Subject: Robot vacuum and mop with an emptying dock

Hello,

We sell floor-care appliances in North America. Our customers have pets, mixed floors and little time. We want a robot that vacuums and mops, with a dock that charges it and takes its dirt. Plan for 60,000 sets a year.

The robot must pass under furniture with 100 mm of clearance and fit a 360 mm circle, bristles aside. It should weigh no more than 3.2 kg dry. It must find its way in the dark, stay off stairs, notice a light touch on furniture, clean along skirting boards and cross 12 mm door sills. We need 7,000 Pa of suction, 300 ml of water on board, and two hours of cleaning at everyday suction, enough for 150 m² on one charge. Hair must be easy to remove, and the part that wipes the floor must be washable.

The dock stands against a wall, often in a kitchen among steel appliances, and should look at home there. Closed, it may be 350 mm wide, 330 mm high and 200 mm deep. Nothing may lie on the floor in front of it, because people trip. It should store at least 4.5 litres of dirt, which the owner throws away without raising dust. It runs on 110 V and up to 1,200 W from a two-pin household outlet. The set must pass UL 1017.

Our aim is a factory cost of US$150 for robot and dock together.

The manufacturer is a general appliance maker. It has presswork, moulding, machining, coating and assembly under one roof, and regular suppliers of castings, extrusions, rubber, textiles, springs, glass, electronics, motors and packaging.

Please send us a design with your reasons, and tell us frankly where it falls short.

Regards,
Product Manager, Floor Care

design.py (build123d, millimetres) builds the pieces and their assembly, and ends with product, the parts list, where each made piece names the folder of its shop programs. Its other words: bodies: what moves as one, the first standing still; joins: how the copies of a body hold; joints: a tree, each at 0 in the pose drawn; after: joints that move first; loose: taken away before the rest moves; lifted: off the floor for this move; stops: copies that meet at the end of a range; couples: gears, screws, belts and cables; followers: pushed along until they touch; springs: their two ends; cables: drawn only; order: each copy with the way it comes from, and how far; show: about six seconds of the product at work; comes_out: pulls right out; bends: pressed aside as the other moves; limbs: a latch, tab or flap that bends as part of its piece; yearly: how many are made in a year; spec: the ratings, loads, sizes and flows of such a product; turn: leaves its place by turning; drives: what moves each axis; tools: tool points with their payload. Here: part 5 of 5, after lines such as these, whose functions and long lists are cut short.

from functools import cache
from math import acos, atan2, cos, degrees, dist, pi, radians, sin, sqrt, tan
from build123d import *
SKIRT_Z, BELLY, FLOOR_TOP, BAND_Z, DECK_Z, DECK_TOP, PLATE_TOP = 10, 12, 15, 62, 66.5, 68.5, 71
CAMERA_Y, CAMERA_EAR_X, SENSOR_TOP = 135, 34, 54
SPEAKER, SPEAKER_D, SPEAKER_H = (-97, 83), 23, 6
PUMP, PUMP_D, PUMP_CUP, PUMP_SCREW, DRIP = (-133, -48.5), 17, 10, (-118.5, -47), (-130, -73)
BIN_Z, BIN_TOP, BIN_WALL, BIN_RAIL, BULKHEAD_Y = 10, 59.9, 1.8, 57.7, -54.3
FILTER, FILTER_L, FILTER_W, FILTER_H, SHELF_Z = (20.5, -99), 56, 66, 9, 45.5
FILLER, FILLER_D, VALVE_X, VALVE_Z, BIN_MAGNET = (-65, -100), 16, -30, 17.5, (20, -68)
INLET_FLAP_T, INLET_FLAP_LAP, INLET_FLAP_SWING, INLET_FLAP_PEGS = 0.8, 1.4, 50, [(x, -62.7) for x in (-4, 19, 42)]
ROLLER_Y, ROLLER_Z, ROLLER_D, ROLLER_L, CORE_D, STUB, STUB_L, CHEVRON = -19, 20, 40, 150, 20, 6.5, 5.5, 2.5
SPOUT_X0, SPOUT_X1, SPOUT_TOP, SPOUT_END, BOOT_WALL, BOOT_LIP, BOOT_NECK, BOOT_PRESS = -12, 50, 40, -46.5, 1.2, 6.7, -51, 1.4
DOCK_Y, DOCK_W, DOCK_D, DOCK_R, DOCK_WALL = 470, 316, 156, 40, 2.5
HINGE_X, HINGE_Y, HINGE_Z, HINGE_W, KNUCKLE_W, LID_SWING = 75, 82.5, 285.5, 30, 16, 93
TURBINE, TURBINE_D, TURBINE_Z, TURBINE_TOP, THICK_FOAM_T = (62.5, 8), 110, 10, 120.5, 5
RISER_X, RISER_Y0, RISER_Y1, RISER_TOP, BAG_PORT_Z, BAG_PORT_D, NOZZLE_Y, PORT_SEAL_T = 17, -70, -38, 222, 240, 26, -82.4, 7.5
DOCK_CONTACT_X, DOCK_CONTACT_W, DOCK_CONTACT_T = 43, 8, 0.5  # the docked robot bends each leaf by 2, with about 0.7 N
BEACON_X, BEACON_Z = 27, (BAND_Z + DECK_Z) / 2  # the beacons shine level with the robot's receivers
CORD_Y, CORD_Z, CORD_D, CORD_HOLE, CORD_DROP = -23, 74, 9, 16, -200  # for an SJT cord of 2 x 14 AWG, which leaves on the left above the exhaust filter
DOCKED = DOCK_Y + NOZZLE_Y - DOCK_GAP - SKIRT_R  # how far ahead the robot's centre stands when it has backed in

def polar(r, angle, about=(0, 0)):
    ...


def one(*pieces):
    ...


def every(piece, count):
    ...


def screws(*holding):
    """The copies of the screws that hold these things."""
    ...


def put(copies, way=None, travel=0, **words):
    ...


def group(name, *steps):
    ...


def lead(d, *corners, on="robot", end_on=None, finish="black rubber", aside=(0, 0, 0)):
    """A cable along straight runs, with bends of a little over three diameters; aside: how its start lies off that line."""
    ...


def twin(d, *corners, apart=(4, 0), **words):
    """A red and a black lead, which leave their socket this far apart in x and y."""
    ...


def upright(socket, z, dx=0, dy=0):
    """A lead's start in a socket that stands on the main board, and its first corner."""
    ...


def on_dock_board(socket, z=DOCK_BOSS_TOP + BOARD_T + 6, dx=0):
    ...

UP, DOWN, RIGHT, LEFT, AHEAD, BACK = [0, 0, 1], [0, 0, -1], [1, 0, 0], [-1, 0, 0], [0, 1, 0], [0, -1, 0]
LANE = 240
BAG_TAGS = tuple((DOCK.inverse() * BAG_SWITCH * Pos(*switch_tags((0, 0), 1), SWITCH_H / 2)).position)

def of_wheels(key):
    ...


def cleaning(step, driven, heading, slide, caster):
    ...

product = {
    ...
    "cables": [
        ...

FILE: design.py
        *twin(1, *upright("side brush", 56), (66, 94, 56), (87, 84, 56), (87, 84, FLOOR_TOP + 32), apart=(0, 4)),
        *twin(0.8, *upright("speaker", 55), (*SPEAKER, 55), (*SPEAKER, FLOOR_TOP + SPEAKER_H), apart=(0, 1.3)),
        *twin(0.8, *upright("pump", 64.6), (-66, 55, 64.6), (-66, -42, 64.6), (-106, -42, 36), (*polar(PUMP_D / 2, 25, PUMP), 36)),
        *twin(1, *upright("keys", 62.6), (11.5, 84, 62.6), (36, 84, 62.6), (36, 112, 62.6), (56, 112, 62.6), (56, 82.2, 62.6)),
        lead(1.6, *upright("camera", 60), (-45, 119, 60), (-45, 104, 60), (2, 104, 60), (2, CAMERA_Y - 2, 60), (2, CAMERA_Y - 2, SENSOR_TOP), finish="white rubber"),

        lead(1.2, *upright("wall sensor", 60), (18, 84, 60), (46, 84, 60), (46, 112, 60), (62, 112, 60), (59, 126.5, 60), (59, 126.5, SENSOR_TOP)),
        # Silicone water tubes 2.5 x 4: tank to pump, and pump to the drip nozzle
        lead(4, (VALVE_X, BULKHEAD_Y + 6, VALVE_Z + 8), (VALVE_X, BULKHEAD_Y + 6, 62), (PUMP[0] + 4, PUMP[1], 62), (PUMP[0] + 4, PUMP[1], FLOOR_TOP + 33), finish="clear"),
        lead(4, (PUMP[0] - 4, PUMP[1], FLOOR_TOP + 33), (PUMP[0] - 4, PUMP[1], 62), (*DRIP, 62), (*DRIP, FLOOR_TOP + 6), finish="clear"),
        # Dock: cord, supply in and out, turbine, contacts, beacons and bag switch
        lead(CORD_D, (CORD_DROP, CORD_Y + 43, 7.5), (CORD_DROP, CORD_Y, 7.5), (CORD_DROP, CORD_Y, CORD_Z), on_dock_board("cord", CORD_Z), on_dock_board("cord"), on="dock"),
        *twin(1.8, on_dock_board("supply in"), on_dock_board("supply in", 45), (-65, -8, 45), (-65, 8, 34), (-65, 18, 34), apart=(6, 0), on="dock"),
        *twin(1.2, on_dock_board("supply out"), on_dock_board("supply out", 32), (-97, 18, 32), on="dock"),
        *twin(2.4, on_dock_board("turbine", 21), (-24, -37, 21), (8, 8, 60), (TURBINE[0] - 38, 8, 60), apart=(0, 6), on="dock"),
        lead(1.4, on_dock_board("contacts", dx=1), on_dock_board("contacts", 36, 1), (-DOCK_CONTACT_X, -56, 36), (-DOCK_CONTACT_X, -69.8, 36), on="dock", finish="red rubber"),
        lead(1.4, on_dock_board("contacts", dx=-1), on_dock_board("contacts", 50, -1), (-24, -34, 50), (DOCK_CONTACT_X - 10, -34, 42), (DOCK_CONTACT_X, -50, 36), (DOCK_CONTACT_X, -69.8, 36), on="dock"),
        *twin(0.8, on_dock_board("beacons", dx=-2), on_dock_board("beacons", BEACON_Z, -2), (-BEACON_X, -55, BEACON_Z), (-BEACON_X, -70, BEACON_Z), apart=(2.5, 0), on="dock"),
        *twin(0.8, on_dock_board("beacons", dx=2), on_dock_board("beacons", 74, 2), (-24, -34, 74), (BEACON_X - 3, -34, 74), (BEACON_X, -55, BEACON_Z), (BEACON_X, -70, BEACON_Z), apart=(2.5, 0), on="dock"),
        *twin(0.8, BAG_TAGS, (*BAG_TAGS[:2], 190), (0, RISER_Y1 + 1, 184), (0, RISER_Y1 + 1, 100), (-30, -25, 90), on_dock_board("bag", 90), on_dock_board("bag"), on="dock"),
    ],
    "order": [
        # Dock
        put("Dock base-1"), put(every("Foot", 4), DOWN, 5), put(every("Exhaust foam", 2), UP, 120),
        put("Cord bushing-1", LEFT, 8), put("Mains plug-1", UP, 20),
        put(every("Beacon", 2), path=[[0, 10, 0], [0, 0, 50]]),
        put(every("Dock contact", 2), path=[[0, 20, 0], [0, 0, 105]]), put(screws("dock contacts"), UP, 110),
        group("riser", put("Riser-1"), put("Riser cover-1", BACK, 5)), put("@riser", path=[[0, 0, 0.4], [0, 12, 0], [0, 0, 125]]), put("Port seal-1", BACK, 12),
        put(one("Dock board", "Power supply", "Turbine cup"), UP, 125), put(screws("supply", "dock board"), UP, 120), put(one("Turbine", "Turbine rotor"), UP, 120),
        group("chamber", put("Bag chamber-1"), put("Dock wrap-1", DOWN, 165), put(one("Turbine seal", "Riser seal"), DOWN, 10), put("Lid seal-1", UP, 12)),
        put("@chamber", UP, 150), put(screws("chamber"), UP, 170), put("Motor filter-1", UP, 160),
        group("holder", put("Collar holder-1"), put("Elbow seal-1", DOWN, 30), put(["Switch-5", "Switch lever-5"], AHEAD, 10)),
        put("@holder", UP, 90), put(screws("holder"), UP, 75), put("Dust bag-1", UP, 160),
        group("lid", put("Dock lid-1"), put("Lid tab-1", BACK, 6)), put("@lid", UP, 25), put("Hinge pin-1", RIGHT, HINGE_W + 2), put("Hinge pin-2", LEFT, HINGE_W + 2),
        # Modules of the robot
        *of_wheels("order"),
        group("brush drive", put("Brush gear case-1"), put(["Brush bush-1", "Gear pin-5", "Gear pin-6"], LEFT, 20), put(one("Brush motor", "Brush motor rotor"), RIGHT, 12),
              put(screws("brush motor"), LEFT, 16), put(one("Brush pinion", "Brush gear"), LEFT, 16), put("First gear-3", LEFT, 14), put("Idler gear-1", LEFT, 14),
              put("Brush gear lid-1", LEFT, 8), put(screws("brush lid"), LEFT, 8)),
        group("brush module", put("Brush housing-1"), put("@brush drive", LEFT, 45), put(screws("brush case"), LEFT, 20), put("Inlet boot-1", BACK, 8)),
        group("roller", put("Roller core-1"), put("Roller vane-1", AHEAD, 9), put("Roller vane-2", BACK, 9), put("Bristle row-1", UP, 9), put("Bristle row-2", DOWN, 9),
              put(one("Bearing outer ring", "Bearing inner ring"), RIGHT, 8), put("Roller end cap-1", RIGHT, 8)),
        group("caster", put("Caster fork-1"), put("Caster stem-1", DOWN, 35), put("Caster roller-1", DOWN, 20), put("Caster pin-1", RIGHT, 30)),
        group("side brush", put("Side brush hub-1"), put(every("Tuft", 3), DOWN, 6)),
        group("bumper", put("Bumper-1"), put("Sensor window-1", AHEAD, 8), put("Bumper strip-1", DOWN, 20)),
        group("lidar", put(one("Lidar base", "Lidar head")), put(one("Lidar motor", "Lidar motor rotor"), DOWN, 14), put(screws("lidar motor"), UP, 12), put("Lidar belt-1", in_place="wound")),
        group("top", put("Top shell-1"), put(one("Panel lens", "Turret guard"), UP, 14), put(screws("guard"), DOWN, 18), put("Turret cap-1", UP, 4), put("Key set-1", DOWN, 14),
              put("Key board-1", DOWN, 10), put("@lidar", DOWN, 35), put(one("Camera", "Wall sensor", "Bin sensor") + every("Charging contact", 2) + every("Dock receiver", 2), DOWN, 12),
              put(screws("key board", "lidar", "sensors"), DOWN, 14), put("Lead cover-1", DOWN, 8), put("Top plate-1", UP, 22)),
        group("duct", put("Fan duct-1"), put("Outlet seal-1", BACK, 5), put("Fan seal-2", DOWN, 5)),
        group("dust lid", put("Dust lid-1"), put(["Bin magnet-1", "Bin seal-2"], DOWN, 14)),
        group("filter", put("Filter frame-1"), put(one("Filter", "Bin seal"), UP, 14), put("Inlet flap-1", DOWN, 14)),
        group("bin", put("Bin-1"), put("Tank valve-1", AHEAD, 8), put("Port flap-1", BACK, 20), put("Latch spring-1", UP, 25), put("Bin latch-1", UP, 20), put("Tank lid-1", UP, 8),
              put("Filler plug-1", UP, 8), put("@filter", UP, 42), put("@dust lid", UP, 18), put("Dust lid pin-1", RIGHT, 78)),
        group("mop", put("Mop plate-1"), put(["Channel cover-1", *every("Mop spring", 2)], UP, 16), put("Mop cloth-1", DOWN, 5)),
        # Robot
        group("robot", put("Chassis-1"), put("@caster", DOWN, 35), put("Caster clip-1", LEFT, 8), put(every("Cliff sensor", 6) + one("Speaker", "Pump", "Water spigot", "Fan seal"), UP, 60),
              put(screws("pump"), UP, 45), put("Battery contacts-1", DOWN, 30), put(one("Main switch", "Main switch rocker"), DOWN, 26),
              put(["Switch-3", "Switch lever-3"], UP, 55), put(["Switch-4", "Switch lever-4"], UP, 55), put(every("Bumper spring", 2), UP, 55),
              put(one("Side gearmotor", "Side gearmotor shaft"), UP, 62), put(screws("side drive"), DOWN, 12), put("@right module", UP, 70), put("@left module", UP, 70), put(screws("wheel covers"), DOWN, 12),
              put("@brush module", UP, 65), put(every("Washer", 2), UP, 45), put(screws("brush frame"), UP, 55),
              put(one("Blower", "Blower impeller"), UP, 55), put("@duct", UP, 25), put(screws("fan duct"), UP, 25), put("Main board-1", UP, 28), put(screws("main board"), UP, 28),
              put("Battery-1", DOWN, 25), put("Battery cover-1", DOWN, 8), put(screws("battery cover"), DOWN, 16), put("@bin", BACK, 110), put("@top", UP, 60), put(screws("top shell"), DOWN, 55),
              put("@bumper", AHEAD, 160), put(every("Guide bush", 2), DOWN, 6), put(screws("bumper"), DOWN, 10),
              put("@roller", path=[[STUB_L, 0, 0], [0, 0, -45]]), put("Brush guard-1", DOWN, 25), put("@side brush", DOWN, 10), put(screws("side brush"), DOWN, 12),
              put("@mop", DOWN, 18)),
        put("@robot", BACK, 50),
    ],
    "show": [cleaning(1, -LANE / 2, 0, LANE / 2, 180), cleaning(2, -LANE / 2, 180, LANE / 2, 90), cleaning(3, 0, 180, LANE, 0),
             cleaning(4, -LANE, 180, 0, 180), cleaning(5, -LANE - DOCKED, 180, -DOCKED, 180),
             {"move": {"turbine": 1440, "port flap": 60}, "seconds": 0.8}, {"move": {"port flap": 0, "inlet flap": 0, "dock lid": 90}, "seconds": 0.8}],
    "spec": {"grams": 2720 + 80 + 3100, "volts": 110, "watts": 1200, "run_hours": 2,
             "flows": [{"of": "air", "in": [FILTER[0], SPOUT_END + 3, ROLLER_Z + 10], "out": [*FILTER, ROLLER_Z + 5], "open": {"inlet flap": INLET_FLAP_SWING}, "bore": 15},  # from the roller into the bin
                       {"of": "air", "in": [0, DOCK_Y + NOZZLE_Y + 2, 24], "out": [0, DOCK_Y, BAG_PORT_Z], "bore": 20}]},  # from the dock's port into the bag
}
